**Background**

Car-body plants need a floor-mounted six-axis industrial robot arm that carries spot-welding guns and moves heavy panels. It works beside the line, turns to stations all round it, and puts its wrist through door and window openings. Lines run in shifts, so a failed arm must be repairable on the spot.

**Goals**

- Carry 220 kg at the tool flange; loads centred further out may be derated.
- Reach 2.7 m from the vertical axis to the wrist centre.
- Serve every heading round the base, with no dead sector.
- Move each of the three main axes at 75°/s or more, and each wrist axis at 110°/s or more.
- Bend the wrist 110° each way; roll forearm and tool two full turns each way.
- Pass the wrist through openings 350 mm wide.
- Return to a taught point within 0.2 mm.
- Hold the load when power fails, allow release by hand, and keep the axis positions through a year unpowered.
- Offer fixings near the elbow for 10 kg of the customer's hoses.

**Constraints**

- 400 arms a year.
- Mass up to 1,500 kg, without the cabinet.
- IP65, 5 to 45 °C.
- Drives stand in a separate cabinet on 400 V three-phase; its two cables end in size 24B heavy-duty plugs.
- Floor plates have four M24 anchors on a 620 mm square.
- Tool flange to ISO 9409-1-160-6-M10.
- Works cost about €40,000 without the cabinet.
- The maker has machining, sheet-metal, welding and assembly shops. Its suppliers mould plastics and rubber, forge, extrude, cast iron, steel and light metals, cut and harden gears, make circuit boards, and sell catalogue drives and bearings.

**Design reasoning**

**What 220 kg does at 2.7 m**

The load weighs 2,158 N. With the flange 230 mm past the wrist centre, it hangs almost 3 m from the vertical axis. Gravity sets the shoulder and elbow drives, inertia sets the first axis, and every kilogram at the elbow costs shoulder torque.

I take a shoulder 400 mm forward of the vertical axis and 830 mm up, a lower arm of 1,175 mm, and a forearm line 250 mm above the elbow with the wrist centre 1,125 mm along it.

**Keeping the elbow's moment off the shoulder drive**

The load alone puts 2,158 × 1.378 m = 2,970 N m on the elbow. With forearm, wrist and housing I estimate 4,150 N m.

With a motor at the elbow, the shoulder drive would hold that moment as well as its own. About 100 kg of motor and reducer out there would add another 1,150 N m. The total is near 11,800 N m, so it needs a balancer or a far larger drive.

Instead, motor 3 sits at the shoulder and works the elbow through a crank and a rod, a parallelogram with 400 mm levers. Its reaction goes into the column. For the shoulder drive, everything beyond the elbow then acts as if it hung at the elbow: about 475 kg × 9.81 × 1.175 m = 5,475 N m. Lower arm and rod raise this to an estimated 6,470 N m. By that estimate a reducer rated at 7,000 N m holds it without a balancer, which saves cost and a serviced part.

The price is range. The linkage must stay 19° from folding flat and 23° from stretching flat, which leaves 138° between forearm and lower arm. Near the fold the rod carries 4,150 / (0.4 × sin 19°) = 32 kN.

**Six drives from two motor sizes**

Two sizes of stock servomotor serve all axes: 42 N m for the main axes, 12 N m for the wrist, both at 3,000 rpm. Cycloidal reducers bring their own main bearings and little play.

- Axis 1: gears of 22 and 112 teeth and a 35.6 reducer make 181, so 99°/s. The arm's inertia at full reach is about 3,300 kg m² by estimate. The permitted peak of 7,840 N m gives 2.4 rad/s², or full speed in about 0.7 s. The main bearing sees a tilting moment of some 15 kN m, to be confirmed with its maker.
- Axis 2: ratio 203.5, 88°/s. A ratio of 155 would be faster, but 42 × 155 × 0.83 is only 5,400 N m.
- Axis 3: ratio 154.8, rated 4,410 N m against 4,150, limited to 110°/s.
- Axis 4: ratio 140, 1,320 N m, 129°/s. Axis 5: ratio 96, 950 N m, limited to 130°/s. With the wrist bent square, the load asks 2,158 × 0.23 = 496 N m of either, plus the wrist head's own weight.
- Axis 6: ratio 96, 690 N m, about 188°/s.

**A wrist that fits through a window**

A 115 mm square motor, 190 mm long, on the side of the wrist would break the 350 mm limit. All three wrist motors therefore sit on the elbow housing. One turns the whole forearm. The other two drive concentric shafts inside it, and mitre gears hand the motion on at the wrist centre.

The large reductions come last, in the wrist, so each long shaft carries only 12 × 63/27 = 28 N m at the motor's stall torque. That keeps the forearm tube at 160 mm, tapering to 146. The wrist is 293 mm wide, measured over an oil plug.

**Turning all the way round**

A fixed end stop would meet the column's buffers about 18° short of each half turn. The stop therefore slides 86 mm each way in a channel, and both half turns are reached.

The cables rise through the hollow first axis. A pipe lifts their gland high above the column's gear room, so 1,220 mm of loose cable shares the twist: 148° per metre. The harness crosses the shoulder on its axis, runs inside the lower arm and ends at the wrist motors. No cable runs along the forearm.

**Castings, and where aluminium pays**

Base, column, arm, crank, forearm and wrist are mostly hollow, with machined seats on two sides or more. Welded plate would need many parts, stress relief and the same machining. At 400 a year patterns are soon paid for, so these are sand cast in ductile iron. They get mostly 1 to 5° of draft, 3 to 6 mm of machining stock, and walls of 14 mm in the base, 17 in the column and 13 in the lower arm and forearm.

At the elbow the sum changes. Axis 2 has 530 N m to spare, or 530 / (9.81 × 1.175) = 46 kg. Iron is about 2.6 times as heavy as aluminium, so housing and rod are cast in A356. Their steel pins need a tight fit: a 44 mm seat opens by 0.012 mm between 20 and 45 °C, so I give 0.05 mm of interference. The rod's 62 mm bearing seat opens by 0.016 mm, and the tolerances of bore and ring can take another 0.030 and 0.013 mm. The 0.02 mm that serves in iron would be lost, so this seat is bored 0.06 mm tight, and the rod's bearings have the larger clearance C3 to allow for the squeeze.

Gears are case-hardened 16MnCr5, shafts 42CrMo4. Axes 1 and 4 use the same centre gear. The base's covers and the brackets are laser-cut steel, which needs no tooling.

**Power failure and a year on the shelf**

Every motor has a spring-closed brake. Axis 2 holds 48 × 203.5 = 9,770 N m and axis 3 holds 7,430. A board behind the connector plate carries a release button for each brake, and two lithium cells that should keep the encoders' count for about 20 months. A small cover gives access.

**Putting it together, and taking it apart**

1. Cable tube and sliding stop go on the base; column and first reducer follow as one unit, bolted from below.
2. The lower arm is lowered between the cheeks. Its output screws are driven through the right cheek while that is still open. The crank follows, and its reducer is bolted through from outside.
3. Elbow housing, shaft and bearings go on, then the rod.
4. Forearm, long shafts and the bench-built wrist follow, then the wrist motors.
5. The harness, made with its plugs on the bench, follows, and the connector plate closes the base.

In service the wrist slides off its splines after ten screws, and the harness is changed whole. A pin through two reamed holes zeroes each axis.

**Check against the brief**

- Payload: not shown yet. At rest, estimated masses leave 8% in hand on axis 2 and 6% on axis 3; both moments must be worked out from the modelled masses, with 10 kg of hoses on. The castings' strength and the cycle under load are to be tested. At full stretch the load's centre may lie only 0.12 m ahead of the flange before derating.
- Reach: met. The linkage limit leaves a 10.5° kink, so shoulder to wrist centre is 2,318 mm; with the 400 mm offset that is 2,718 mm.
- All headings: met, ±180°.
- Speeds: met; the slowest are 88°/s on axis 2 and 129°/s on axis 4.
- Wrist: met, 125° of bend and 2,700° of roll each way. Axes 4 and 6 have no mechanical stop, and the customer's hoses will limit them sooner.
- Opening: met, 293 mm.
- Repeatability: to be tested. Hardened gear flanks are neither ground nor lapped, and I expect about 1.3 arcmin of gear play at the flange.
- Power loss: holding met by the brakes' torque; a year's count met if the six encoders together draw under 5.2 Ah / 8,760 h = 0.59 mA, which their maker must confirm. Release by hand is met only with a rescue battery plugged in, because the buttons need 24 V to open the brakes. Each arm must therefore come with that battery and its charger, which aren't in the parts list yet, and the battery is kept charged beside the arm. Nothing balances the arm, so it must be slung before brake 2 or 3 is released or its motor taken off.
- Hose fixings: met, by a plate on the elbow lever: even if the weight of 10 kg pulled square to the plate at its far holes, 163 mm from the screws, it would bend it to only about 40 MPa, against 235.
- Repair on the spot: to be tried. Motors come off with four screws each, but for reducer 1, bolted from below, the arm must be lifted off its anchors.
- Mass: met by estimate, as the links add up to nearer 1,300 kg, against 1,500. The specified 1,220 kg must be corrected, so the first arm is weighed.
- IP65: to be tested. Lip seals, O-rings, foam gaskets and liquid sealant close the joints. The board's four screws pass through the connector plate inside its gasket, where bare heads would let water in, so each head sits on a rubber-bonded sealing washer. The cable posts' two M8 screws through the base's deck need the same, which the model lacks.
- 5 to 45 °C: missed at two bearing fits. The rod's bearing stays tight. Bore tolerance and heat leave its pins 0.05 − 0.025 − 0.012 = 0.013 mm, within which their own tolerance must still be set. But the elbow bearings' 110 mm seats in aluminium have 0.02 mm of interference and open by 0.03 mm at 45 °C, so those outer rings come loose; the gear cover's 42 mm seat loses all its 0.012 mm. The seats must be bored tighter, to grip even with bore and ring at their loosest when the wrist motors have warmed the housing in a 45 °C hall; the bearings' preload then has to be worked out anew. The rest is to be tested.
- Supply, plugs, anchors and tool flange: met, with 400 V drives, two size 24B sockets, four 26 mm holes on a 620 mm square and six M10 on a 160 mm circle. The flange's 100 mm recess still needs its H7 limits.
- Volume: to be tested in production. Sand patterns serve it, and so does laser cutting, which needs no tooling.
- Cost: not costed; quotes must be added up against the €40,000 before release. Two motor sizes, no balancer, catalogue reducers and a shared centre gear serve it.

Two more weak spots. With the lower arm leaning back, only the controller's limit on the forearm, 80° above level, keeps the crank off the column. A buffered stop on the column must catch the crank first, which may cost a few degrees of range; whether the rod bears the jolt of a loaded forearm at 110°/s is still to be checked. The buffers of axis 1 suit an overrun at reduced speed. At full speed the controller's limits must stop the arm. Should they fail, buffers, lug, sliding stop, its keeper and the reducer's main bearing must withstand halting it loaded: ½ × 3,300 × 1.73² = 4,900 J, up to ½ × 0.015 × 314² = 740 J from motor 1's rotor of 9 kg and 116 mm diameter, and the drive's push. Thicker buffers will need a longer slide, for which the base's hood leaves less than 54 mm each way.

I haven't put the two stops or the tighter bearing seats into the model below, and they hold up its release.

design.py (build123d, millimetres) builds the pieces and their assembly, and ends with product, the parts list, where each made piece names the folder of its shop programs. Its other words: bodies: what moves as one, the first standing still; joins: how the copies of a body hold; joints: a tree, each at 0 in the pose drawn; stops: copies that meet at the end of a range; loops: pins that close a linkage; couples: gears, screws, belts and cables; followers: pushed along until they touch; order: each copy with the way it comes from, and how far; show: about six seconds of the product at work; stands: false if it is held, hung or bolted down; mounted: what a wall, door or bench holds; pushed: stays until it is moved on; yearly: how many are made in a year; spec: the ratings, loads, sizes and flows of such a product; drives: what moves each axis; tools: tool points with their payload; harnesses: wires and cables with their ends, holds and runs, cut to length; tolerances: datums, sizes and fits that matter, by piece. Part 1 of 4:

FILE: design.py
"""Six-axis industrial robot arm with a parallelogram elbow drive: 220 kg payload, 2.7 m reach."""
import contextlib
import functools
import math
from typing import NamedTuple

from build123d import *


# ---------------------------------------------------------------- axes and pose
SHOULDER_X, SHOULDER_Z = 400, 830  # axis 2 from axis 1 and from the floor
ARM_LENGTH = 1175  # axis 2 to the elbow; the rod has the same
CRANK_LENGTH = 400  # the elbow lever has the same
ELBOW_RISE = 250  # elbow to axis 4
FOREARM_LENGTH = 1125  # elbow to the wrist centre, along axis 4
FLANGE_X = 230  # wrist centre to the tool flange
ROD_Y = -120  # middle plane of the rod
LEAN, RISE, ROLL, TILT = -12, 26, 28, 50  # lower arm from upright, forearm above level, axis 4, axis 5
FOLD_LIMIT, STRETCH_LIMIT = 19, 23  # the linkage stays so far from lying flat
RISE_LIMIT = 80  # the controller keeps the forearm between this and 166 below level: 246 in all

# ---------------------------------------------------------------- shop sizes
DRAFT = 1.5  # degrees, on sand castings
STOCK = 3  # machining allowance
SPOT_FACE = 2  # the seat of an anchor or an oil plug is cut so far under the cast skin
CAST_EDGE = 2  # radius on the open edges of a pattern
LEAD_IN = 0.8  # chamfer on seats and spigots
PRESS = 0.02  # interference of a press fit
SNUG = 0.012  # the same at a small bearing
SLIP = 0.04  # a pilot or sliding shaft under its hole
DOWEL_FIT = 0.03  # an m6 dowel in a P7 hole; it slides into the other piece
ZERO_PIN = 8  # each axis has two reamed holes that line up for this pin at a known angle; its encoder is set there
PITCH = {3: 0.5, 4: 0.7, 5: 0.8, 6: 1, 8: 1.25, 10: 1.5, 12: 1.75, 16: 2, 22: 1.5}
TAP_DRILL = {3: 2.5, 4: 3.3, 5: 4.2, 6: 5, 8: 6.8, 10: 8.5, 12: 10.2, 16: 14, 22: 20.5}
CLEARANCE = {3: 3.4, 4: 4.5, 5: 5.5, 6: 6.6, 8: 9, 10: 11, 12: 13.5, 16: 17.5}
DRILL_POINT = 140
X, Y, Z = Vector(1, 0, 0), Vector(0, 1, 0), Vector(0, 0, 1)


def sin(a):
    return math.sin(math.radians(a))


def cos(a):
    return math.cos(math.radians(a))


def tan(a):
    return math.tan(math.radians(a))


def polar(r, *angles):
    return [(r * cos(a), r * sin(a)) for a in angles]


def bolt_circle(d, count, start=0):
    return polar(d / 2, *(start + 360 * k / count for k in range(count)))


def corners(x, y):
    return [(x, y), (-x, y), (-x, -y), (x, -y)]


def facing(out, x=0, y=0, z=0):
    """A plane through a point that looks along an axis. Its own x is the piece's x, or y where it looks along x."""
    return Plane((x, y, z), x_dir=Y if abs(out.X) > 0.5 else X, z_dir=out)


def flipped(points):
    """A hole pattern as seen from the mating face."""
    return [(x, -y) for x, y in points]


# ---------------------------------------------------------------- features
def revolved(profile, plane=Plane.XY):
    """A profile of (radius, height) points turned about the plane's normal."""
    points = [p for k, p in enumerate(profile) if math.dist(p, profile[k - 1]) > 1e-6]
    return Solid.revolve(Face(Wire.make_polygon([plane.from_local_coords((r, 0, h)) for r, h in points])), 360, Axis(plane.origin, plane.z_dir))


def boss(plane, r, height, draft=DRAFT):
    return revolved([(0, 0), (r, 0), (r - height * tan(draft), height), (0, height)], plane)


def tangents(circles, inset=0):
    """The straights of an outline that runs anticlockwise round circles (u, v, r); a negative r is a hollow."""
    lines = []
    for (u0, v0, r0), (u1, v1, r1) in zip(circles, circles[1:] + circles[:1]):
        a = math.degrees(math.atan2(v1 - v0, u1 - u0) - math.acos((r0 - r1) / math.hypot(u1 - u0, v1 - v0)))
        lines.append(((u0 + (r0 - inset) * cos(a), v0 + (r0 - inset) * sin(a)), (u1 + (r1 - inset) * cos(a), v1 + (r1 - inset) * sin(a)), a))
    return lines


def point(axis, u, v, level):
    return Vector({"x": (level, u, v), "y": (u, level, v), "z": (u, v, level)}[axis])


def outline(circles, axis="z", level=0, inset=0):
    """The sketch of such an outline, square to an axis."""
    lines, edges = tangents(circles, inset), []
    for k, (u, v, r) in enumerate(circles):
        (_, start, a), (end, onward, b) = lines[k - 1], lines[k]
        middle = a + (b - a) % 360 / 2 if r > 0 else a - (a - b) % 360 / 2
        crown = (u + (r - inset) * cos(middle), v + (r - inset) * sin(middle))
        edges.append(Edge.make_three_point_arc(*(point(axis, *p, level) for p in (start, crown, end))))
        edges.append(Edge.make_line(point(axis, *end, level), point(axis, *onward, level)))
    return Face(Wire(edges))


def oblong(u0, u1, v0, v1, r):
    return [(u1 - r, v1 - r, r), (u0 + r, v1 - r, r), (u0 + r, v0 + r, r), (u1 - r, v0 + r, r)]


def prism(shape, axis, start, end):
    """An outline of circles, or a polygon, drawn straight along an axis."""
    sketch = outline(shape, axis, start) if len(shape[0]) == 3 else Face(Wire.make_polygon([point(axis, *p, start) for p in shape]))
    return Solid.extrude(sketch, point(axis, 0, 0, end - start))


def rim(solid, axis, *levels):
    k = "xyz".index(axis)
    return [e for e in solid.edges() if any(all(abs(tuple(e @ t)[k] - level) < 1e-3 for t in (0, 0.37, 1)) for level in levels)]


def slab(circles, axis, widest, *ends, edge=0, draft=DRAFT):
    """An outline drawn with draft from its widest level to one end or two, with rounded edges there."""
    solid = Solid.make_loft([outline(circles, axis, level, abs(level - widest) * tan(draft)).outer_wire() for level in sorted((widest, *ends))], True)
    return solid.fillet(edge, rim(solid, axis, *ends)) if edge else solid


def rounded(solid, axis, *levels):
    return solid.fillet(CAST_EDGE, rim(solid, axis, *levels))


def crowned(start, end, half, across=X, pull=Y):
    """The room between two faces across an axis, which fall away from the parting."""
    fall = half * tan(1)
    return Plane((0, 0, 0), x_dir=across, z_dir=across.cross(pull)) * prism(
        [(start - fall, 0), (start + fall, -2 * half), (end - fall, -2 * half), (end + fall, 0), (end - fall, 2 * half), (start + fall, 2 * half)], "z", -2000, 2000)


def wheel(face, r, start, end, pull=Y):
    """A disc that is cast on edge."""
    level = face.origin.dot(face.z_dir)
    return boss(face.offset(start - 10), r, end - start + 20, 0) & crowned(level + start, level + end, r, face.z_dir, pull)


def flank(circles, k, widest, level):
    """The plane of the k-th straight side of a slab along y, at that level."""
    start, end, a = tangents(circles, abs(level - widest) * tan(DRAFT))[k]
    out = Vector(cos(a), math.copysign(tan(DRAFT), level - widest), sin(a))
    return Plane(((start[0] + end[0]) / 2, level, (start[1] + end[1]) / 2), x_dir=(-sin(a), 0, cos(a)), z_dir=out)


def box_section(z, rear, front, half, r_rear, r_right, r_left, draft=3, crown=200):
    """A level section of a casting that parts at y = 0: front and back are crowned, for draft."""
    fall = tan(draft)
    corner = lambda x, way, side, r: (x - way * (r + (half - r) * fall), side * (half - r), r)
    return outline([(front - crown, 0, crown), corner(front, 1, 1, r_left), corner(rear, -1, 1, r_rear), (rear + crown, 0, crown),
                    corner(rear, -1, -1, r_rear), corner(front, 1, -1, r_right)], "z", z)


class Holes(NamedTuple):
    """Drilled holes in a face; thread is the tapped depth, sink a counterbore (d, depth)."""
    face: Plane
    at: list
    d: float
    depth: float
    thread: float = 0
    sink: tuple = ()
    reamed: bool = False
    point: float = DRILL_POINT

    def places(self, lift=0):
        """Where the heads of its screws bear."""
        return [self.face.location * Pos(x, y, lift - (self.sink[1] if self.sink else 0)) for x, y in self.at]

    def solids(self):
        core = (TAP_DRILL[self.d] if self.thread else self.d) / 2
        mouth, step = (self.sink[0] / 2, self.sink[1]) if self.sink else (self.d / 2, 0)
        wall = [(self.d / 2, -step)] * bool(self.sink) + [(self.d / 2, -self.thread), (core, -self.thread)] * bool(self.thread)
        profile = [(0, 1.5), (mouth, 1.5), *[(mouth, -step)] * bool(self.sink), *wall, (core, -self.depth), (0, -self.depth - core / tan(self.point / 2))]
        return [revolved(profile, Plane(self.face.location * Pos(x, y))) for x, y in self.at]

    def threads(self):
        spot = lambda x, y, z: list(self.face.from_local_coords((x, y, z)))
        return [{"male": False, "d": self.d, "pitch": PITCH[self.d], "from": spot(x, y, 0), "to": spot(x, y, -self.thread)} for x, y in self.at if self.thread]


CENTRE = [(0, 0)]


def tapped(face, at, d, length):
    return Holes(face, at, d, length + math.ceil(3 * PITCH[d]), length)


def through(face, at, d, length, sink=()):
    return Holes(face, at, CLEARANCE[d], length + 1, sink=sink)


def reamed(face, at, d, depth):
    return Holes(face, at, d, depth, reamed=True)


def tight(holes):
    return holes._replace(d=holes.d - DOWEL_FIT)


class Pad(NamedTuple):
    """A round machined face; free is the diameter in its middle that holds no metal."""
    face: Plane
    d: float
    free: float = 0
    stock: float = STOCK

    def solids(self):
        return [boss(self.face, self.d / 2, self.stock + 1, 0)]


def spot_faces(d, *holes):
    """Machined seats for the heads of sealing plugs."""
    return [Pad(Plane(place), d, stock=SPOT_FACE) for hole in holes for place in hole.places()]


class Flat(NamedTuple):
    """An oblong machined face."""
    face: Plane
    length: float
    width: float
    stock: float = STOCK

    def solids(self):
        return [self.face * prism(oblong(-self.length / 2, self.length / 2, -self.width / 2, self.width / 2, 10), "z", 0, self.stock + 1)]


class Seat(NamedTuple):
    """A bore with a lead-in; free is the diameter that is already open."""
    face: Plane
    d: float
    depth: float
    free: float = 0
    lead: float = LEAD_IN

    def solids(self):
        r = self.d / 2
        return [revolved([(0, 0), (r + self.lead, 0), (r, -self.lead), (r, -self.depth), (0, -self.depth)], self.face)]


class Spigot(NamedTuple):
    """A machined journal; metal is cleared round it out to the diameter clear."""
    face: Plane
    d: float
    depth: float
    clear: float
    lead: float = LEAD_IN

    def solids(self):
        r = self.d / 2
        return [revolved([(r - self.lead, 0), (self.clear / 2, 0), (self.clear / 2, -self.depth), (r, -self.depth), (r, -self.lead)], self.face)]


class Key(NamedTuple):
    """A round-ended DIN 6885 key on the +x side of a shaft along z."""
    shaft: float
    width: float
    height: float
    sunk: float
    length: float

    def shape(self, z, top, tight=0):
        r, straight = (self.width - tight) / 2, (self.length - self.width) / 2
        return prism([(0, z - straight, r), (0, z + straight, r)], "x", self.shaft / 2 - self.sunk, top)

    @property
    def top(self):
        return self.shaft / 2 - self.sunk + self.height

    @property
    def way(self):
        return self.top + 0.3

    def seat(self, z):
        return self.shape(z, self.shaft, PRESS)

    def keyway(self, start, end):
        return prism([(0, -self.width / 2), (self.way, -self.width / 2), (self.way, self.width / 2), (0, self.width / 2)], "z", start, end)


class Turning(NamedTuple):
    """A piece turned about z: steps of (diameter, length) outside and inside, from start upward; a bore of 0 is solid."""
    outside: list
    inside: list = ()
    start: float = 0
    edge: float = 0.5

    @property
    def end(self):
        return self.start + sum(length for _, length in self.outside)

    def contour(self, inside=False):
        """(radius, z) points, with a chamfer on each open edge."""
        steps, way, z, points = (self.inside or [(0, self.end - self.start)]) if inside else self.outside, -1 if inside else 1, self.start, []
        for k, (d, length) in enumerate(steps):
            broken = [bool(d) and (not 0 <= n < len(steps) or way * (d - steps[n][0]) > 3 * self.edge) for n in (k - 1, k + 1)]
            points += [(d / 2 - way * self.edge, z), (d / 2, z + self.edge)] if broken[0] and self.edge else [(d / 2, z)]
            z += length
            points += [(d / 2, z - self.edge), (d / 2 - way * self.edge, z)] if broken[1] and self.edge else [(d / 2, z)]
        return points

    def sketch(self):
        return Face(Wire.make_polygon([(r, 0, z) for r, z in self.contour() + self.contour(True)[::-1]]))

    def solid(self):
        return Solid.revolve(self.sketch(), 360, Axis.Z)


def cut(*features):
    """Takes machined features off the piece that is being built."""
    if features:
        add([solid for feature in features for solid in feature.solids()], mode=Mode.SUBTRACT)


def turned(turning, *features):
    with BuildPart() as piece:
        revolve(turning.sketch(), Axis.Z)
        cut(*features)
    return piece.part


def machined(casting, features, last=()):
    body, cores = casting
    with BuildPart() as piece:
        add(body)
        for core in cores:
            add(core, mode=Mode.SUBTRACT)
        cut(*features)
        cut(*last)
    return piece.part


# ---------------------------------------------------------------- bolt circles that two pieces share
A1_CARRIER_BOLTS, A1_CASE_BOLTS = bolt_circle(290, 18, 10), bolt_circle(412, 24, 7.5)
A2_OUTPUT_BOLTS, A3_OUTPUT_BOLTS = polar(125, *(a + b for a in (90, 210, 330) for b in range(-35, 36, 14))), bolt_circle(220, 18, 10)
A4_CASE_BOLTS, A4_OUTPUT_BOLTS = bolt_circle(324, 16, 11.25), bolt_circle(196, 18)
WRIST_BOLTS = bolt_circle(182, 10)
A4_DOWEL, WRIST_DOWEL, A6_DOWEL, A6_ZERO = polar(98, 270), polar(91, 18), polar(56, 270), polar(90, 180)
A5_CASE_BOLTS = bolt_circle(178, 16, 11.25)
SPOKES = (0, 120, 240)
A5_OUTPUT_BOLTS = polar(50, *(a + 60 + b for a in SPOKES for b in (-28, 0, 28)))
A6_CASE_BOLTS, A6_OUTPUT_BOLTS = polar(90, *(a + b for a in (0, 180) for b in (-50, -18, 18, 50))), bolt_circle(126, 6)
MAIN_MOTOR_BOLTS, WRIST_MOTOR_BOLTS = bolt_circle(215, 4, 45), bolt_circle(130, 4, 45)
PIN_BOLTS, CAP_BOLTS, CARTRIDGE_BOLTS, TUBE_BOLTS = bolt_circle(60, 3), bolt_circle(124, 6), bolt_circle(113, 4, 45), bolt_circle(122, 4, 45)


class Shoulder(NamedTuple):
    """One side of the shoulder: the cheek's radius and its recess, and the reducer's flange, pilots, bolts, carrier and output face."""
    side: int
    cheek: float
    recess: float
    flange: float
    pilot: float
    bolts: list
    carrier: float
    output_y: float

    def face(self, y):
        return facing(self.side * Y, SHOULDER_X, self.side * y, SHOULDER_Z)


# nothing balances the lower arm, so its reducer is a size larger than the crank's
LEFT, RIGHT = Shoulder(1, 204, 410, 395, 353, bolt_circle(374, 32, 5.625), 315, 172), Shoulder(-1, 199, 370, 369, 316, bolt_circle(342, 32, 5.625), 280, 205)

# ---------------------------------------------------------------- base
BASE_R, BASE_TOP_R, BASE_RIM_Z, DECK_Z, BASE_TOP = 362, 341, 12, 205, 215
BASE_WALL, CEILING_Z, HUB_Z = 14, 183, 170
FOOT_XY, FOOT_R, FOOT_HEIGHT, FOOT_HOLE = 310, 50, 65, 26
HOOD_HALF, HOOD_TOP, PANEL_SLOPE, PANEL_STOCK = 218, 275, 9, 1.8
PANEL = Plane((-404, 0, 142), x_dir=-Y, z_dir=(-cos(PANEL_SLOPE), 0, sin(PANEL_SLOPE)))
PANEL_SCREWS = [*corners(184, 104), (0, 104), (0, -104), (184, 0), (-184, 0)]
PANEL_WINDOW = oblong(-170, 170, -90, 88, 20)
FLOOR_SCREWS = polar(354, *range(-120, 121, 30)) + [(-405, 150), (-405, -150)]
# the stop of axis 1 slides from end to end of a channel in the hood, which gives both half turns
STOP_X, STOP_Z, STOP_LENGTH, STOP_WIDTH, STOP_TRAVEL, KEEPER_Z = -337, 250, 140, 44, 86, 272
KEEPER_HOLES = tapped(facing(Z, z=KEEPER_Z), [(-371, y) for y in range(-150, 151, 60)], 10, 18)
A1_ZERO_Z, DRAIN_ANGLE, DRAIN_Z, DRAIN_R, GUTTER_R = 265, -20, 187, 350, 75
BASE_DRAIN_HOLE = tapped(Plane(Rot(0, 0, DRAIN_ANGLE) * facing(X, DRAIN_R, 0, DRAIN_Z).location), CENTRE, 22, 16)._replace(depth=DRAIN_R - GUTTER_R + 4, point=118)
BASE_CARRIER_HOLES = through(facing(-Z, z=HUB_Z), A1_CARRIER_BOLTS, 16, BASE_TOP - HUB_Z)
BASE_POST_HOLES = through(facing(Z, z=DECK_Z), [(-110, 228), (-228, 80)], 8, DECK_Z - CEILING_Z)
BASE_EARTH_HOLE = tapped(facing(-Z, -285, 85, CEILING_Z), CENTRE, 6, 11)
BASE_CUTS = [
    *(Pad(facing(-Z, x, y), 110) for x, y in corners(FOOT_XY, FOOT_XY)),
    Pad(facing(-Z, z=HUB_Z), 350, 88),
    tapped(facing(-Z, z=BASE_RIM_Z), FLOOR_SCREWS, 6, 12),
    Pad(facing(Z, z=BASE_TOP), 366, 86),
    Seat(facing(Z, z=BASE_TOP), 220, 9, 88),
    Seat(facing(Z, z=BASE_TOP - 9), 2 * GUTTER_R, 8, 90, 0),
    Seat(facing(Z, z=BASE_TOP - 17), 100, BASE_TOP - 16 - HUB_Z, 90),
    Holes(facing(Z, z=BASE_TOP - 9), polar(GUTTER_R, DRAIN_ANGLE), 8, BASE_TOP - 9 - DRAIN_Z),
    *(Seat(facing(Z, x, y, FOOT_HEIGHT), 52, SPOT_FACE, lead=0) for x, y in corners(FOOT_XY, FOOT_XY)),
    *(Seat(facing(-Z, x, y), FOOT_HOLE, FOOT_HEIGHT + 1) for x, y in corners(FOOT_XY, FOOT_XY)),  # for M24 anchors
    Flat(facing(Z, STOP_X - 18, 0, KEEPER_Z), 80, 340, 7),
    Flat(facing(Z, STOP_X, 0, STOP_Z), STOP_WIDTH, STOP_LENGTH + 2 * STOP_TRAVEL, KEEPER_Z - STOP_Z),
    BASE_CARRIER_HOLES._replace(face=facing(Z, z=BASE_TOP)),
    tapped(facing(Z, z=BASE_TOP - 17), TUBE_BOLTS, 6, 14),
    KEEPER_HOLES,
    BASE_POST_HOLES,
    Flat(PANEL, 460, 290, 5),
]
BASE_HOLES = [tapped(PANEL, PANEL_SCREWS, 6, 14), BASE_EARTH_HOLE, BASE_DRAIN_HOLE, reamed(facing(Y, 0, 262, A1_ZERO_Z), CENTRE, ZERO_PIN, 24)]


@functools.cache
def base_casting():
    foot = FOOT_XY * math.sqrt(2)
    star = [(u * cos(a) - v * sin(a), u * sin(a) + v * cos(a), r) for a in (45, 135, 225, 315)
            for u, v, r in ((455, -210, -150), (foot, 0, FOOT_R), (455, 210, -150), (0, 0, 346))]
    back = lambda z: PANEL.origin.X + (z - PANEL.origin.Z) * tan(PANEL_SLOPE) - PANEL_STOCK
    with BuildPart() as body:
        add(revolved([(0, BASE_RIM_Z), (BASE_R, BASE_RIM_Z), (BASE_TOP_R, DECK_Z), (0, DECK_Z)], Plane(Rot(0, 0, 180))))
        fillet(rim(body.part, "z", DECK_Z), 5)
        hood = Solid.make_loft([outline(oblong(back(BASE_RIM_Z), -150, -HOOD_HALF, HOOD_HALF, 12), "z", BASE_RIM_Z).outer_wire(),
                                outline(oblong(back(HOOD_TOP), -292, 8 - HOOD_HALF, HOOD_HALF - 8, 12), "z", HOOD_TOP).outer_wire()], True)
        add(hood.fillet(8, rim(hood, "z", HOOD_TOP)))
        add(slab(star, "z", BASE_RIM_Z, FOOT_HEIGHT, edge=8, draft=3))
        add([boss(facing(-Z, x, y, BASE_RIM_Z), FOOT_R - 3, BASE_RIM_Z + STOCK, 5) for x, y in corners(FOOT_XY, FOOT_XY)])
        add(boss(facing(Z, z=DECK_Z), 178, BASE_TOP + STOCK - DECK_Z, 10))
        add(slab(oblong(-14, 14, 238, 263.5, 4), "z", DECK_Z, HOOD_TOP, edge=2))  # for the zero pin
        add(slab(oblong(326, DRAIN_R + 1.7, -20, 20, 4), "z", 110, DECK_Z + 2, edge=2).rotate(Axis.Z, DRAIN_ANGLE))
        rib = slab(oblong(272, 334, -8, 8, 6), "z", DECK_Z, DECK_Z + 14, draft=8)
        add([rib.rotate(Axis.Z, a) for a in range(-132, 133, 12)])
    with BuildPart() as core:
        add(revolved([(0, -28), (BASE_R - BASE_WALL - 4, -28), (BASE_R - BASE_WALL, BASE_RIM_Z), (BASE_TOP_R - BASE_WALL + 2, CEILING_Z), (0, CEILING_Z)]))
        fillet(rim(core.part, "z", CEILING_Z), 12)
        add(boss(facing(-Z, z=CEILING_Z), 172, CEILING_Z - HUB_Z + STOCK, 10), mode=Mode.SUBTRACT)
        web = prism([(180, CEILING_Z), (180, CEILING_Z - 10), (BASE_R, CEILING_Z - 80), (BASE_R, CEILING_Z)], "y", -8, 8)
        add([web.rotate(Axis.Z, a) for a in (45, 135, 225, 315)], mode=Mode.SUBTRACT)
        add(boss(BASE_DRAIN_HOLE.face.offset(-200), 16, 200, 0), mode=Mode.SUBTRACT)  # round the drain
        add(boss(facing(Z, z=HUB_Z - 10), 47.5, 90))
        add(PANEL * prism(PANEL_WINDOW, "z", -20, 40))
        add(prism([(-385, 53), (-385, BASE_RIM_Z), (-382, -20), (-250, -20), (-250, 178), (-300, 180), (-322, 226), (-375, 226), (-402, 53)], "y", -166, 166))
        add(Solid.make_loft([Wire.make_polygon([(far, -half, z), (back(z), -half, z), (back(z), half, z), (far, half, z)])
                             for z, half, far in ((BASE_RIM_Z, 195, -490), (250, 185, -478))], True))
    return body.part, [core.part]


def make_base():
    return machined(base_casting(), BASE_CUTS, BASE_HOLES)


# ---------------------------------------------------------------- sliding stop (origin under the middle of its foot)
STOP_FOOT, STOP_FOOT_HEIGHT = oblong(0.2 - STOP_WIDTH / 2, STOP_WIDTH / 2 - 0.2, -STOP_LENGTH / 2, STOP_LENGTH / 2, 11), KEEPER_Z - STOP_Z - 0.3
STOP_NOSE, STOP_NOSE_HALF = [(88, 35, 6), (88, 74, 6), (-2, 74, 6), (-5, 12, 3), (17, 12, 3), (24, 25, -4)], 21
STOP_SOLE, STOP_LEDGE = Flat(facing(-Z), 80, 180), Flat(facing(Z, -21, 0, STOP_FOOT_HEIGHT), 24, STOP_LENGTH + 30, 4)


@functools.cache
def sliding_stop_casting():
    half = STOP_LENGTH / 2 + STOCK
    with BuildPart() as body:
        add(slab(oblong(-STOP_WIDTH / 2 - STOCK, STOP_WIDTH / 2 + STOCK, -STOCK, STOP_FOOT_HEIGHT + STOCK, 2), "y", 0, -half, half, draft=1))
        add(slab(STOP_NOSE, "y", 0, -STOP_NOSE_HALF, STOP_NOSE_HALF, draft=1))
        add(slab(oblong(-7, 19, 10, 76, 3), "y", 0, -64, 64) & prism([(-66, 20), (66, 20), (18, 76), (-18, 76)], "x", -20, 30))
    return body.part, []


def make_sliding_stop():
    body, _ = sliding_stop_casting()
    with BuildPart() as piece:
        add(body)
        cut(STOP_SOLE, STOP_LEDGE)
        extrude(outline(STOP_FOOT, inset=-20) - outline(STOP_FOOT), STOP_FOOT_HEIGHT + STOCK + 0.3, Z, mode=Mode.SUBTRACT)
    return piece.part


# ---------------------------------------------------------------- column
SKIRT_R, SKIRT_Z, SKIRT_TOP = 235, 256, 346
DOME_Z, A1_MOTOR_Z, A1_MOTOR_ANGLE, A1_CENTRES = 405, 425, 150, 167.5
A1_MOTOR_XY = polar(A1_CENTRES, A1_MOTOR_ANGLE)[0]
A1_MOTOR_FACE = Plane(Pos(*A1_MOTOR_XY, A1_MOTOR_Z) * Rot(0, 0, A1_MOTOR_ANGLE))
CHEEK_IN, CHEEK_OUT, CHEEK_SEAT = 240, 345, 300
SHOULDER_ZERO_R, A2_ZERO, A3_ZERO = 214, 30, 30  # the zero pins go in with the lower arm so far forward, and the forearm so far below level
LIP_Z, TROUGH_TOP, COLUMN_WALL = 636, 690, 17  # the lip leaves the arm room for its buffer's stroke
HAUNCH = 50  # inside, from the left cheek's ring out to the wall behind its recess
BELLY = [  # height, back, front, half width, corner radius on the right and on the left
    (330, -85, 195, 195, 140, 140), (375, -52, 330, 232, 145, 185), (420, -20, 435, 254, 130, 205), (480, 22, 512, 276, 100, 236),
    (560, 78, 556, 300, 70, 246), (650, 142, 566, 322, 50, 215), (725, 200, 568, 326, 42, 160), (795, 245, 570, 328, 40, 110)]
LEG = [(198, 358, 22), (362, 668, 22), (360, 790, 22), (255, 790, 22), (-64, 358, 22)]
GROMMET_X, GROMMET_Y, GROMMET_Z = 135, 292, 440
A1_LUG_X, A1_LUG_Z, A1_LUG_HALF = 274, 309, 22
BUFFER_D, BUFFER_HEIGHT = 45, 22
A1_BUFFER, A2_BUFFER = (66, 60, 36), (90, 70, 40)
A2_BUFFER_R, A2_BUFFER_Y, A2_BLOCK_HALF = 250, 163, 30
A2_FORWARD, A2_BACK, OVERRUN = 95, 75, 1.5
LUG_GUSSET, LUG_GUSSET_Y = [(498, 622, 12), (590, 700, 12), (532, 682, 10), (484, 640, 10)], (196, 252)  # stands the front lug on the belly's wall


def stop_lug(angle, way):
    """The cheek's lug that the arm's buffer meets when the arm stands at that angle."""
    near, sections = A2_BLOCK_HALF + A2_BUFFER[2] - 1, []
    for y, tip in ((128, 292), (205, 292), (CHEEK_SEAT - 3, 225)):
        spots = [(near + 8, 180, 8), (near + 72, 150, 8), (near + 28, tip, 8), (near + 8, tip, 8)][::way]
        circles = [(SHOULDER_X + way * u * cos(angle) + v * sin(angle), SHOULDER_Z - way * u * sin(angle) + v * cos(angle), r) for u, v, r in spots]
        sections.append(outline(circles, "y", y, (y - 128) * tan(1)).outer_wire())
    return Solid.make_loft(sections, True)


class Notches(NamedTuple):
    """Seats for optional cams that narrow the range of axis 1, cut round the skirt by a side cutter."""
    face: Plane
    at: list
    d: float
    width: float

    def solids(self):
        return [boss(Plane(self.face.location * Pos(x, y)), self.d / 2, self.width, 0) for x, y in self.at]


LIFTING_LUGS, LIFTING_LUG_Y = [(213, 378), (-78, 384)], 268
COLUMN_BRACKET_HOLES = tapped(facing(Z, z=DOME_Z), [(82, 78), (122, 78)], 8, 14)
PIPE_BOLTS, PIPE_PILOT, TUBE_SEAL = bolt_circle(156, 3, 90), 4, (100, 120, 12)
COLUMN_PLUG_HOLE = tapped(facing(Z, z=DOME_Z + STOCK - SPOT_FACE), [(40, 128)], 12, 27)
CLIP_R, CLIP_ANGLE, CLIP_Z = 202, -35, 362  # motor 3's lead passes under the rod here
COLUMN_CLIP_HOLE = tapped(Plane(Rot(0, 0, CLIP_ANGLE) * Pos(CLIP_R, 0, CLIP_Z)), CENTRE, 6, 13)
COLUMN_EARTH_HOLE = tapped(facing(Z, 112, 5, DOME_Z + STOCK), CENTRE, 6, 11)
A3_ZERO_HOLE = reamed(RIGHT.face(CHEEK_IN + 25), polar(SHOULDER_ZERO_R, 180 - A3_ZERO), ZERO_PIN, 27)
CRANK_LOWEST = (SHOULDER_X - CRANK_LENGTH * cos(RISE_LIMIT), SHOULDER_Z - CRANK_LENGTH * sin(RISE_LIMIT))
COLUMN_CUTS = [
    Pad(facing(-Z, z=SKIRT_Z), 2 * SKIRT_R + 8, 370, 6),
    Seat(facing(-Z, z=SKIRT_Z), 383, 62, 376),
    tapped(facing(-Z, z=SKIRT_Z), A1_CASE_BOLTS, 12, 24),
    Notches(facing(-Z, z=304), polar(SKIRT_R + 30, *range(30, 331, 20)), 80, 16),
    Pad(facing(Z, z=DOME_Z), 134, 100),
    Flat(facing(Z, 102, 78, DOME_Z), 90, 66),
    *(Pad(facing(Z, x, y, DOME_Z), 48) for x, y in bolt_circle(140, 3, 90)),
    Seat(facing(Z, z=DOME_Z), TUBE_SEAL[1], PIPE_PILOT + TUBE_SEAL[2], 100),
    tapped(facing(Z, z=DOME_Z), PIPE_BOLTS, 8, 16),
    Flat(A1_MOTOR_FACE, 210, 210),
    Seat(A1_MOTOR_FACE, 180, 6, 80),
    tapped(A1_MOTOR_FACE, MAIN_MOTOR_BOLTS, 12, 25),
    COLUMN_BRACKET_HOLES,
    *spot_faces(22, COLUMN_PLUG_HOLE),
    COLUMN_PLUG_HOLE,
    COLUMN_EARTH_HOLE,
    Pad(RIGHT.face(CHEEK_OUT), 2 * RIGHT.cheek + 8, 350),
    *(feature for cheek in (LEFT, RIGHT) for feature in (
        Seat(cheek.face(CHEEK_OUT), cheek.recess, CHEEK_OUT - CHEEK_SEAT, cheek.recess - 10, 0),
        Pad(cheek.face(CHEEK_SEAT), cheek.recess - 6, cheek.pilot - 16),
        Seat(cheek.face(CHEEK_SEAT), cheek.pilot, CHEEK_SEAT - CHEEK_IN + 2, cheek.pilot - 8),
        tapped(cheek.face(CHEEK_SEAT), cheek.bolts, 12, 25)._replace(depth=CHEEK_SEAT - CHEEK_IN + 1))),
    reamed(LEFT.face(CHEEK_SEAT - 3), polar(SHOULDER_ZERO_R, A2_ZERO - 90), ZERO_PIN, CHEEK_SEAT - CHEEK_IN),
    A3_ZERO_HOLE,
    *(feature for side in (1, -1) for feature in (
        Seat(facing(side * Y, GROMMET_X, side * GROMMET_Y, GROMMET_Z), 44, 20, 36),
        tapped(facing(side * Y, 0, side * LIFTING_LUG_Y, 0), [(x, -side * z) for x, z in LIFTING_LUGS], 16, 28))),
]
COLUMN_HOLES = [COLUMN_CLIP_HOLE, tapped(facing(Y, A1_LUG_X, A1_LUG_HALF, A1_LUG_Z), CENTRE, 10, 2 * A1_LUG_HALF + 3),
                reamed(facing(Y, 0, SKIRT_R, A1_ZERO_Z), CENTRE, ZERO_PIN, 14)]


@functools.cache
def column_casting():
    with BuildPart() as foot:
        add(revolved([(0, SKIRT_Z - 10), (SKIRT_R, SKIRT_Z - 10), (SKIRT_R, SKIRT_TOP - 6), (SKIRT_R - 6, SKIRT_TOP), (169, SKIRT_TOP + 8),
                      (169, DOME_Z - 6), (157, DOME_Z + STOCK), (0, DOME_Z + STOCK)]))
        add(crowned(SKIRT_Z - 2, SHOULDER_Z, SKIRT_R, Z), mode=Mode.INTERSECT)
        add(A1_MOTOR_FACE * prism(oblong(-98, 98, -98, 98, 24), "z", -35, STOCK))
        add([boss(facing(Z, *A1_MOTOR_XY, SKIRT_TOP - 10), 60, 60, 0), boss(COLUMN_CLIP_HOLE.face.offset(-20), 12, 20)])
    cheeks = [boss(cheek.face(CHEEK_IN), cheek.cheek, out + STOCK - CHEEK_IN) for cheek, out in ((LEFT, CHEEK_SEAT), (RIGHT, CHEEK_OUT))]
    hub = Solid.make_cylinder(LEFT.cheek - 9, CHEEK_IN, LEFT.face(1))
    lugs = [stop_lug(angle, way) - hub for angle, way in ((A2_FORWARD + OVERRUN, 1), (-A2_BACK - OVERRUN, -1))]
    haunch = revolved([(0, CHEEK_IN + 4), (LEFT.cheek - 4, CHEEK_IN + 4), (LEFT.cheek + HAUNCH, CHEEK_SEAT), (LEFT.cheek + HAUNCH, CHEEK_OUT), (0, CHEEK_OUT)], LEFT.face(0))
    gusset = slab(LUG_GUSSET, "y", *LUG_GUSSET_Y, edge=4) - hub
    with BuildPart() as body:
        loft([box_section(z, rear, front, half, 20, right, left, 5 if z < 450 else 3 if z < 600 else 2, 100) for z, rear, front, half, right, left in BELLY])
        leg = (slab(LEG, "y", 0, 400) & prism([(243, 330), (418, 900), (-10, 900), (-10, 330)], "x", -200, 600)).solid()
        leg = leg.fillet(8, [e for e in leg.edges() if min((e @ 0).Y, (e @ 1).Y) > 200]).split(facing(Y, y=CHEEK_OUT - 4), Keep.BOTTOM)
        add(leg + leg.mirror(Plane.XZ))
        add([foot.part, *cheeks])
        add([*lugs, gusset])
        (x, z), (u, v) = A3_ZERO_HOLE.at + polar(RIGHT.cheek - 12, 180 - A3_ZERO)
        add(slab([(SHOULDER_X + x, SHOULDER_Z + z, 10), (SHOULDER_X + u, SHOULDER_Z + v, 20)], "y", -CHEEK_IN - 1, A3_ZERO_HOLE.face.origin.Y, edge=2))
        for side in (1, -1):
            add(slab(oblong(SHOULDER_X + 75, SHOULDER_X + 125, SHOULDER_Z + 140, SHOULDER_Z + 199, 8), "y", side * (CHEEK_IN + 1), side * (CHEEK_SEAT - 3), edge=4))  # gauge boss
            add(boss(facing(side * Y, GROMMET_X, side * 250, GROMMET_Z), 32, GROMMET_Y - 250, 3))
            add([slab(oblong(x - 24, x + 24, z - 29, z + 29, 10), "y", side * 120, side * LIFTING_LUG_Y, edge=3) for x, z in LIFTING_LUGS])
        add(slab(oblong(SKIRT_R - 15, A1_LUG_X + A1_BUFFER[0] / 2, A1_LUG_Z - A1_BUFFER[1] / 2, 385, 5), "y", 0, -A1_LUG_HALF, A1_LUG_HALF))
        add(slab(oblong(SKIRT_R - 25, A1_LUG_X - 20, SKIRT_TOP - 4, SKIRT_TOP + 14, 3), "y", 0, -50, 50, draft=1))  # the lug's root
        add(slab([(235, 436, 66), (*CRANK_LOWEST, 64)], "y", -2, -197, edge=22))  # under the crank's well
    with BuildPart() as trough:
        loft([box_section(z + 16, rear + 36, front - COLUMN_WALL, half - COLUMN_WALL, 14, right - 12, left - 12, 5 if z < 450 else 3 if z < 600 else 2, 100)
              for z, rear, front, half, right, left in BELLY[:-1]])
        split(bisect_by=Plane.XY.offset(TROUGH_TOP), keep=Keep.BOTTOM)
        add(slab(oblong(60, 740, LIP_Z - 6, 1080, 30), "y", 0, -CHEEK_IN - 1, CHEEK_IN + 1))
        add(slab([(-300, 362, 30), (0, 362, 30), (220, 690, 30), (60, 690, 30), (-300, 450, 30)], "y", 0, -209, 209))
        add([foot.part, *cheeks, *lugs, gusset, haunch], mode=Mode.SUBTRACT)
        add(slab([(-110, 460, 50), (30, 441, 50), (*CRANK_LOWEST, 50)], "y", ROD_Y, ROD_Y - 61, ROD_Y + 52, edge=5))  # the crank's well
    with BuildPart() as gear_room:
        add(revolved([(0, SKIRT_Z - 60), (188.5, SKIRT_Z - 60), (188.5, 320), (150, 324), (150, 378), (53, 378), (53, DOME_Z + STOCK), (0, DOME_Z + STOCK)]))
        add(crowned(SKIRT_Z - 50, SHOULDER_Z, SKIRT_R, Z), mode=Mode.INTERSECT)
        add(boss(facing(Z, *A1_MOTOR_XY, 319), 41, A1_MOTOR_Z + STOCK - 319, 0))
    bores = [revolved([(0, CHEEK_IN), (bore, CHEEK_IN), (bore, CHEEK_SEAT + STOCK), (recess, CHEEK_SEAT + STOCK), (recess - 1, CHEEK_OUT + STOCK), (recess - 4, CHEEK_OUT + 40),
                       (0, CHEEK_OUT + 40)], cheek.face(0)) for cheek in (LEFT, RIGHT) for bore, recess in [(cheek.pilot / 2 - STOCK, cheek.recess / 2 - STOCK)]]
    ports = [boss(facing(side * Y, GROMMET_X, side * 215, GROMMET_Z), 20.5, 100) for side in (1, -1)]
    return body.part, [trough.part, gear_room.part, *bores, *ports]


def make_column():
    return machined(column_casting(), COLUMN_CUTS, COLUMN_HOLES)


# ---------------------------------------------------------------- harness pipe (origin on the top of the gear room)
# it carries the cable gland high above axis 1, so that the harness twists over a metre and the base stays shut
PIPE_HEIGHT, PIPE_FLANGE, PIPE_FLANGE_R, PIPE_FOOT_R, PIPE_TOP_R, PIPE_WALL, PIPE_MOUTH = 260, 12, 66, 55, 49, 7, 68
GLAND_D, GLAND_HEIGHT, GLAND_BOLTS = 96, 20, bolt_circle(82, 4, 45)
PIPE_HOLES = through(facing(Z, z=PIPE_FLANGE), PIPE_BOLTS, 8, PIPE_FLANGE)
PIPE_CUTS = [
    Pad(facing(-Z, z=-PIPE_PILOT), TUBE_SEAL[1] + 12, 84),
    Spigot(facing(-Z, z=-PIPE_PILOT), TUBE_SEAL[1] - 0.2, PIPE_PILOT, 190, 0),
    PIPE_HOLES._replace(face=facing(-Z), at=flipped(PIPE_BOLTS)),
    Pad(facing(Z, z=PIPE_HEIGHT), 2 * PIPE_TOP_R + 6, PIPE_MOUTH - 8),
    tapped(facing(Z, z=PIPE_HEIGHT), GLAND_BOLTS, 4, 12),
]


@functools.cache
def harness_pipe_casting():
    low, top, bore = -PIPE_PILOT - STOCK, PIPE_HEIGHT + STOCK, PIPE_FOOT_R - PIPE_WALL
    with BuildPart() as body:
        add(revolved([(0, low), (TUBE_SEAL[1] / 2 + 2, low), (TUBE_SEAL[1] / 2 + STOCK, -STOCK), (PIPE_FLANGE_R, -STOCK), (PIPE_FLANGE_R - 1, PIPE_FLANGE),
                      (PIPE_FOOT_R + 4, PIPE_FLANGE), (PIPE_FOOT_R, PIPE_FLANGE + 6), (PIPE_TOP_R, top), (0, top)]))
        add([slab([(x, y, 12), (0.7 * x, 0.7 * y, 16)], "z", -STOCK, PIPE_FLANGE) for x, y in PIPE_BOLTS])
    return body.part, [revolved([(0, low - 40), (bore - 2, low - 40), (bore, low), (bore, PIPE_FLANGE + 6), (PIPE_TOP_R - PIPE_WALL + 1, top - 36), (PIPE_MOUTH / 2, top - 24),
                                 (PIPE_MOUTH / 2, top), (PIPE_MOUTH / 2 - 2, top + 30), (0, top + 30)])]


def make_harness_pipe():
    return machined(harness_pipe_casting(), PIPE_CUTS)


# ---------------------------------------------------------------- motor adapters (z outward from the reducer's flange)
ADAPTER_FLANGE, ADAPTER_HEIGHT, SHOULDER_FLANGE, ADAPTER_PILOT = 20, 64, 28, 9
ADAPTER_DECK = 30
ADAPTER_PLUG_HOLES = tapped(facing(Z, z=ADAPTER_DECK - SPOT_FACE), [(45, 122), (-45, -122)], 12, 24)


def adapter_holes(cheek):
    return through(facing(Z, z=ADAPTER_FLANGE), cheek.bolts, 12, ADAPTER_FLANGE, (19, 5))


def adapter_diameter(cheek):
    return min(cheek.recess - 1, cheek.flange + 9)


def adapter_cuts(cheek):
    d = adapter_diameter(cheek)
    return [Pad(facing(-Z), d + 12, cheek.pilot - 16), Spigot(facing(-Z), d, ADAPTER_FLANGE + 1, d + 12, 0),
            Seat(facing(-Z), cheek.pilot, ADAPTER_PILOT + 0.5, cheek.pilot - 16), Pad(facing(-Z, z=ADAPTER_PILOT + 0.5), cheek.pilot - 6, 150),
            Pad(facing(Z, z=ADAPTER_HEIGHT), 290, 130), Seat(facing(Z, z=ADAPTER_HEIGHT), 180, 6, 130),
            tapped(facing(Z, z=ADAPTER_HEIGHT), MAIN_MOTOR_BOLTS, 12, 25), adapter_holes(cheek), *spot_faces(22, ADAPTER_PLUG_HOLES)]


def adapter_casting(cheek):
    r, bore, floor = adapter_diameter(cheek) / 2 + STOCK, cheek.pilot / 2 - STOCK, ADAPTER_PILOT + 0.5 - STOCK
    with BuildPart() as body:
        add(revolved([(0, -STOCK), (r, -STOCK), (r - 1, ADAPTER_FLANGE), (bore + 1, ADAPTER_FLANGE), (bore - 7, ADAPTER_DECK), (0, ADAPTER_DECK)]))
        add(slab(oblong(-103, 103, -103, 103, 22), "z", ADAPTER_DECK, ADAPTER_HEIGHT + STOCK, draft=5))
        fillet([e for e in rim(body.part, "z", ADAPTER_DECK) if e.length < 400], 4)
    return body.part, [revolved([(0, -30), (bore - 2, -30), (bore, -STOCK), (bore - 1, floor), (83, floor), (70, ADAPTER_HEIGHT + STOCK),
                                 (68, ADAPTER_HEIGHT + 30), (0, ADAPTER_HEIGHT + 30)])]


def make_axis_2_adapter():
    return machined(adapter_casting(LEFT), adapter_cuts(LEFT), [ADAPTER_PLUG_HOLES])


def make_axis_3_adapter():
    return machined(adapter_casting(RIGHT), adapter_cuts(RIGHT), [ADAPTER_PLUG_HOLES])


# ---------------------------------------------------------------- lower arm (z from the shoulder to the elbow)
ARM_HALF, ARM_HEAD_R, ARM_FOOT_R, ARM_FOOT_Y, ARM_WINDOW_Z = 122, 73, 166, LEFT.output_y, 108
ARM_WALL, TONGUE_Y, ARM_BOLT_Y, HEAD_Y = 13, -123, 140, 125
ELBOW_SEATS = {-1: 72, 1: 74}  # stepped, so that the elbow shaft is tight only over its last 52, up to its collar
ARM = [(70, -136, 162), (230, -116, 165), (390, -103, 167), (550, -96, 165), (750, -87, 153), (1010, -76, 116), (1175, -70, 70)]  # height, back, front
ARM_LOFTS = ARM[:-1], ARM[-2:]  # they meet in a crease
CRANK_HALF = 48  # half the height of the crank's lever
PAD_THICK, ARM_PAD_R = 16, 325
PAD_ANGLE = FOLD_LIMIT - OVERRUN / 3
ARM_PAD_FACE = Plane((-ARM_PAD_R * sin(PAD_ANGLE) + (CRANK_HALF + PAD_THICK) * cos(PAD_ANGLE), -108,
                      ARM_PAD_R * cos(PAD_ANGLE) + (CRANK_HALF + PAD_THICK) * sin(PAD_ANGLE)),
                     x_dir=(-sin(PAD_ANGLE), 0, cos(PAD_ANGLE)), z_dir=(-cos(PAD_ANGLE), -tan(DRAFT), -sin(PAD_ANGLE)))
ARM_RELIEF = [(-150, -22), (190, -22), (130, 40), (15, 40), (-55, 18)]
PAD_SCREWS = [(-28, 0), (28, 0)]
A2_BLOCK, A2_BLOCK_Y = oblong(-A2_BLOCK_HALF, A2_BLOCK_HALF, A2_BUFFER_R - 52, A2_BUFFER_R + 52, 6), 200
A2_BUFFER_FACES = [face.shift_origin((face.origin.X, A2_BUFFER_Y, A2_BUFFER_R)) for face in (flank(A2_BLOCK, k, 110, A2_BUFFER_Y) for k in (1, 3))]
ARM_OUTPUT_HOLES = through(facing(-Y, y=ARM_BOLT_Y), A2_OUTPUT_BOLTS, 16, ARM_FOOT_Y - ARM_BOLT_Y)
ARM_BOLT_FACE = Pad(facing(-Y, y=ARM_BOLT_Y), 278, 200)
ARM_POST_HOLES = through(facing(Y, y=ARM_HALF), [(25, -330), (10, -850)], 8, ARM_WALL)
ARM_EARTH_HOLE = tapped(facing(Y, 0, ARM_HALF, 950), CENTRE, 6, ARM_WALL + 3)
ARM_CUTS = [
    Pad(facing(Y, y=ARM_FOOT_Y), 2 * ARM_FOOT_R + 4, 186),
    Seat(facing(Y, y=ARM_FOOT_Y), 200, 37, 190),
    ARM_BOLT_FACE,
    ARM_OUTPUT_HOLES._replace(face=facing(Y, y=ARM_FOOT_Y), at=flipped(A2_OUTPUT_BOLTS)),
    reamed(facing(Y, 0, A2_BLOCK_Y, SHOULDER_ZERO_R), CENTRE, ZERO_PIN, 16),
    ARM_POST_HOLES,
    ARM_EARTH_HOLE,
    Pad(facing(-Y, y=TONGUE_Y), 160, 90),
    Seat(facing(-Y, y=TONGUE_Y), 110 - PRESS, 22, 94),
    *(feature for side in (1, -1) for feature in (
        Pad(facing(side * Y, 0, side * HEAD_Y, ARM_LENGTH), 124, 56),
        Seat(facing(side * Y, 0, side * HEAD_Y, ARM_LENGTH), ELBOW_SEATS[side], 52, 60))),
]
ARM_BUFFER_HOLES = [tapped(ARM_PAD_FACE, PAD_SCREWS, 6, 10), *(tapped(face, PAD_SCREWS, 10, 17) for face in A2_BUFFER_FACES)]


def foot_print():
    return revolved([(0, -99), (210, -99), (213, 0), (210, 101), (0, 101)], facing(Y))


@functools.cache
def lower_arm_casting():
    def relief(wall=0):
        """The hollow in the right rear corner that the crank folds into, grown by its wall."""
        edge = Wire.make_polygon(ARM_RELIEF)
        hollow = Solid.extrude(Face(edge.offset_2d(wall, Kind.INTERSECTION) if wall else edge), Z * (160 + wall))
        return ARM_PAD_FACE.offset(-wall) * (hollow.fillet(wall, rim(hollow, "z", 0)) if wall else hollow)

    with BuildPart() as body:
        for rows in ARM_LOFTS:
            loft([box_section(z, rear, front, ARM_HALF, 16, 16, 16) for z, rear, front in rows])
        add(revolved([(0, -ARM_HALF - 1), (ARM_HEAD_R - 3, -ARM_HALF - 1), (ARM_HEAD_R, 0), (ARM_HEAD_R - 3, ARM_HALF + 1), (0, ARM_HALF + 1)], facing(Y, z=ARM_LENGTH)))
        add([boss(facing(side * Y, 0, side * ARM_HALF, ARM_LENGTH), 58, HEAD_Y + STOCK - ARM_HALF, 10) for side in (1, -1)])
        add(relief(), mode=Mode.SUBTRACT)
        add(revolved([(0, 100), (ARM_FOOT_R + 10, 100), (ARM_FOOT_R + 9, 126), (ARM_FOOT_R, 135), (ARM_FOOT_R - 1, ARM_FOOT_Y + STOCK), (0, ARM_FOOT_Y + STOCK)], facing(Y)))
        tongue = slab([(0, 0, 85), (116, 106, 25), (-96, 106, 25)], "y", -80, -119, edge=6)
        add([tongue, boss(facing(-Y, y=-110), 76, 16, 10)])
        add(slab(A2_BLOCK, "y", 110, A2_BLOCK_Y, edge=2))
        add(slab(oblong(3 - A2_BLOCK_HALF, A2_BLOCK_HALF - 3, ARM_FOOT_R - 16, 220, 6), "y", 110, ARM_FOOT_Y - 3))  # the block's root
    with BuildPart() as core:
        add(foot_print())
        window = [(60, ARM_WINDOW_Z - 43, 42), (0, ARM_WINDOW_Z - 400, 400), (-58, ARM_WINDOW_Z - 43, 42), (-58, -258, 42), (60, -258, 42)]
        add(prism(window, "x", -250, 250), mode=Mode.INTERSECT)
        for rows in ARM_LOFTS:
            loft([box_section(z, rear + ARM_WALL, front - ARM_WALL, ARM_HALF - ARM_WALL, 10, 10, 10) for z, rear, front in rows])
        add([tongue, relief(ARM_WALL)], mode=Mode.SUBTRACT)
        add([ARM_PAD_FACE * boss(facing(-Z, x, y), 7, ARM_WALL + 3) for x, y in PAD_SCREWS], mode=Mode.SUBTRACT)  # keep the pad's threads blind
        add([boss(facing(-side * Y, 0, side * ARM_HALF, ARM_LENGTH), 110, 48, 40) for side in (1, -1)], mode=Mode.SUBTRACT)
        add(revolved([(0, -160), (31, -160), (32, -126), (32, -75), (55, -75), (55, 75), (32, 75), (32, 126), (31, 160), (0, 160)], facing(Y, z=ARM_LENGTH)))
        add(revolved([(0, 0), (42, 0), (42, 105), (0, 107)], Plane(Pos(0, 0, ARM_LENGTH) * Rot(0, 35, 0))))
        add(revolved([(0, -160), (47, -160), (49, -70), (49, 90), (146, 90), (142, ARM_BOLT_Y - STOCK), (97, ARM_BOLT_Y - STOCK), (95, 212), (0, 212)], facing(Y)))
        add(slab([(*A2_OUTPUT_BOLTS[0], 19), (0, 0, 143.5), (*A2_OUTPUT_BOLTS[5], 19)], "y", -70, -ARM_HALF - 2))  # the driver reaches the upper bolts through this
        add(prism(oblong(-45, 45, 540, 690, 44), "x", -140, -40) & crowned(-135, 0, 45))  # hand hole
        add(prism(oblong(-75, 75, 890, 1105, 70), "x", -125, -30) & crowned(-120, 0, 80))  # cable window
    return body.part, [core.part]


def make_lower_arm():
    return machined(lower_arm_casting(), ARM_CUTS, ARM_BUFFER_HOLES)


# ---------------------------------------------------------------- crank (its eye lies toward -x)
CRANK_R, CRANK_FACE_Y, CRANK_DISC_Y, EYE_R, EYE_HALF = 142, -RIGHT.output_y, -169, 47, 23
CRANK = [(-95, -202, -168, 90), (-150, -200, -150, 66), (-210, -178, -126, 53), (-275, -146, -101, CRANK_HALF), (-335, -141, -99, CRANK_HALF),
         (-CRANK_LENGTH, -141, -99, EYE_R - 2)]  # x, from y, to y, half height
ROD_PAD_X = 15
# the rod's pad meets an anvil square on when the linkage is stretched; it runs out into the lever
ANVIL = [(-92, TONGUE_Y - 8, 4), (-222, TONGUE_Y - 8, 4), (-165, CRANK_DISC_Y - 4, 4), (-92, CRANK_DISC_Y - 4, 4)]
ANVIL_FACE = Plane((-CRANK_LENGTH, 0, 0), z_dir=(-sin(STRETCH_LIMIT), 0, cos(STRETCH_LIMIT))).offset(-ROD_PAD_X - PAD_THICK - 1)
PIVOT_BEARING = (35, 62, 36)
EYE_SHOULDER = -20  # from the middle of an eye, so that its circlip has a land of 4.5
ROD_EYE_FIT = 0.06  # the rod's aluminium eye grips its bearing at 45 degrees C too, with bore and ring at their loosest

class Groove(NamedTuple):
    """A circlip groove that stands on the face, in a bore."""
    face: Plane
    d: float
    width: float

    def solids(self):
        return [boss(self.face, self.d / 2, self.width, 0)]


def eye_cuts(x, y, z, fit=PRESS):
    """The seat of a rod bearing, with its shoulder and its DIN 472 groove."""
    _, d, width = PIVOT_BEARING
    return [Pad(facing(Y, x, y + EYE_HALF, z), 2 * EYE_R + 4, stock=4), Seat(facing(Y, x, y + EYE_HALF, z), d - fit, EYE_HALF - EYE_SHOULDER),
            Seat(facing(Y, x, y + EYE_SHOULDER, z), d - 7, 8, lead=0), Groove(facing(Y, x, y + EYE_SHOULDER + width, z), d + 3, 2.15),
            Pad(facing(-Y, x, y - EYE_HALF, z), 2 * EYE_R + 4, stock=4)]


CRANK_PIN_HOLE = through(facing(-Y, y=CRANK_FACE_Y + 9), CENTRE, 16, 48, (26, 17))
CRANK_CUTS = [
    Pad(facing(-Y, y=CRANK_FACE_Y), 2 * CRANK_R + 6, stock=6),
    Seat(facing(-Y, y=CRANK_FACE_Y), 160, 9),
    Pad(facing(Y, y=TONGUE_Y), 84, stock=4),
    Seat(facing(Y, y=TONGUE_Y), 60, 25),
    CRANK_PIN_HOLE,
    tapped(facing(-Y, y=CRANK_FACE_Y), A3_OUTPUT_BOLTS, 16, 24),
    reamed(facing(-Y, -SHOULDER_ZERO_R, CRANK_FACE_Y), CENTRE, ZERO_PIN, 16),
    *eye_cuts(-CRANK_LENGTH, ROD_Y, 0),
]


@functools.cache
def crank_casting():
    def section(x, y0, y1, half, r=10, crown=200):
        fall = (half - r) * tan(2)
        return outline([(y1 - crown, 0, crown), (y1 - r - fall, half - r, r), (y0 + r + fall, half - r, r), (y0 + crown, 0, crown),
                        (y0 + r + fall, r - half, r), (y1 - r - fall, r - half, r)], "x", x)

    with BuildPart() as body:
        loft([section(*row) for row in CRANK])
        add(wheel(facing(Y), CRANK_R, CRANK_FACE_Y - 2, CRANK_DISC_Y, Z))
        add(wheel(facing(Y, -SHOULDER_ZERO_R), 11, CRANK_FACE_Y, CRANK_DISC_Y, Z))  # for the zero pin
        add(revolved([(0, CRANK_DISC_Y), (74, CRANK_DISC_Y), (52, CRANK_DISC_Y + 11), (46, TONGUE_Y - 8), (37, TONGUE_Y - 4), (37, TONGUE_Y + 2), (0, TONGUE_Y + 4)], facing(Y)))
        add(wheel(facing(Y, -CRANK_LENGTH, ROD_Y), EYE_R, -EYE_HALF - 2, EYE_HALF + 2, Z))
        add(slab(ANVIL, "z", 0, CRANK_R).split(ANVIL_FACE, Keep.BOTTOM))
    return body.part, [wheel(facing(Y), 26, TONGUE_Y - 22, TONGUE_Y + 45, Z), wheel(facing(Y), 76, CRANK_FACE_Y - 35, CRANK_FACE_Y + 5, Z)]


def make_crank():
    return machined(crank_casting(), CRANK_CUTS)


# ---------------------------------------------------------------- rod (z from the crank's pin to the lever's)
FORK_HALF, FORK_GAP, ROD_HALF = 45, 26, 16
ROD = [(0, 0, 45), (114, 140, -118), (-42, 240, 60), (-582, 470, 600), (1512, 730, -1500), (0, ARM_LENGTH, EYE_R), (570, 530, 700), (270, 370, 398)]
ROD_STEP = Plane((18, 0, 476), x_dir=(-cos(54), 0, sin(54)), z_dir=Y)  # the slanted step between the fork and the blade
ROD_PAD_FACE = Plane((ROD_PAD_X, 0, 298), x_dir=Z, z_dir=X)


def fork_cuts(x, y, z, proud):
    """Both ears of a fork, bored in line for a pin and its sleeve."""
    outer = facing(-Y, x, y - FORK_HALF, z)
    return [Pad(outer, 78, stock=proud), Seat(outer, 44, 2 * FORK_HALF + 3), tapped(outer, PIN_BOLTS, 6, 13)]


ROD_CUTS = [*fork_cuts(0, 0, 0, 2 + STOCK), *eye_cuts(0, 0, ARM_LENGTH, ROD_EYE_FIT), Flat(ROD_PAD_FACE, 130, 110, 4), tapped(ROD_PAD_FACE, PAD_SCREWS, 6, 12)]


@functools.cache
def rod_casting():
    with BuildPart() as body:
        add(slab(ROD, "y", 0, -FORK_HALF - 2, FORK_HALF + 2, edge=6))
        for side in (1, -1):
            add(ROD_STEP * prism([(-10, side * (FORK_HALF + 10)), (38, side * ROD_HALF), (700, side * ROD_HALF), (700, side * (FORK_HALF + 10))], "x", -200, 900),
                mode=Mode.SUBTRACT)
            add(boss(facing(side * Y, z=ARM_LENGTH), EYE_R - 2, EYE_HALF + STOCK, 3))
    fork = [(70, -50, 20), (70, 150, 20), (24, 150, 20), (-44, 50, -8), (-80, 22, 20), (-80, -50, 20)]  # only as deep as the crank swings: a web closes the neck
    pocket = [(-30, 290, 20), (-30, 496, 20), (-125, 627, 20), (-160, 627, 20), (-160, 100, 20), (-72, 100, 20)]
    return body.part, [slab(gap, "y", 0, -FORK_GAP, FORK_GAP, edge=4) for gap in (fork, pocket)]


def make_rod():
    return machined(rod_casting(), ROD_CUTS)


# ---------------------------------------------------------------- elbow housing (origin on the elbow, x along the forearm)
DRUM_R, DRUM_FRONT, A4_MOTOR_X, DRUM_BACK, REAR_R, ROOF = 185, 80, -15, -90, 170, 106
A4_CENTRES, WRIST_CENTRES = 175, 90
EAR_R, EAR_IN, EAR_OUT, ELBOW_BEARING_Y = 74, 130, 232, 175
LEVER_OUT, LEVER_RIB_Y = -176, -78
LEVER = [(-CRANK_LENGTH, 0, 46), (-190, -316, -300), (0, 0, 66), (-20, 80, 30), (-190, 130, -20), (-228, 150, 12), (-420, 215, -160)]
LEVER_RIB = [(-275, 32, 28), (-40, 88, 26), (-66, 118, 16), (-102, 110, -18), (-268, 77, 14)]  # inside the lever, in the rod's plane, from the fork to the drum
HEAD_ROOM = [(0, 0, ARM_HEAD_R + 6), (100, -8, ARM_HEAD_R + 6)]  # for the arm's head, and its front when the linkage is folded
WEB = [(0, 0, 70), (52, 215, 22), (-64, 215, 22)]
LEVER_WEB = [*WEB, (-122, 150, -40), (-140, 88, 20)]  # on the lever's side the web blends into the lever's back
COVER_SCREWS = polar(155, 30, 150, 210, 245, 295, 330) + [(45, 91), (-45, 91)]
COVER_DOWELS = polar(155, 225, 312)
A4_MOTOR_FACE = facing(-X, A4_MOTOR_X, 0, ELBOW_RISE + A4_CENTRES)
GAUGE_Z, GAUGE_SCREWS = ELBOW_RISE + 194, [(-8, 0), (8, 0)]
GAUGE_DOWEL_HOLES = reamed(facing(X, DRUM_FRONT, 0, GAUGE_Z), [(-19, 0), (19, 0)], 6, 12)
BRACKET_SCREWS = [(-165, 82), (-125, 82)]
HOUSING_PLUG_HOLES = [tapped(facing(Y, 20, 192, ELBOW_RISE + z), CENTRE, 12, 16)._replace(depth=60) for z in (45, -45)]
HOUSING_DOWEL_HOLES = reamed(facing(-X, DRUM_BACK, 0, ELBOW_RISE), flipped(COVER_DOWELS), 8, 14)
HOUSING_COVER_FACE = Pad(facing(-X, DRUM_BACK, 0, ELBOW_RISE), 2 * REAR_R + 8, 150, 6)
HOUSING_COVER_HOLES = tapped(HOUSING_COVER_FACE.face, flipped(COVER_SCREWS), 8, 18)
HOUSING_SEAT = Seat(facing(X, DRUM_FRONT, 0, ELBOW_RISE), 295, 43, 288)
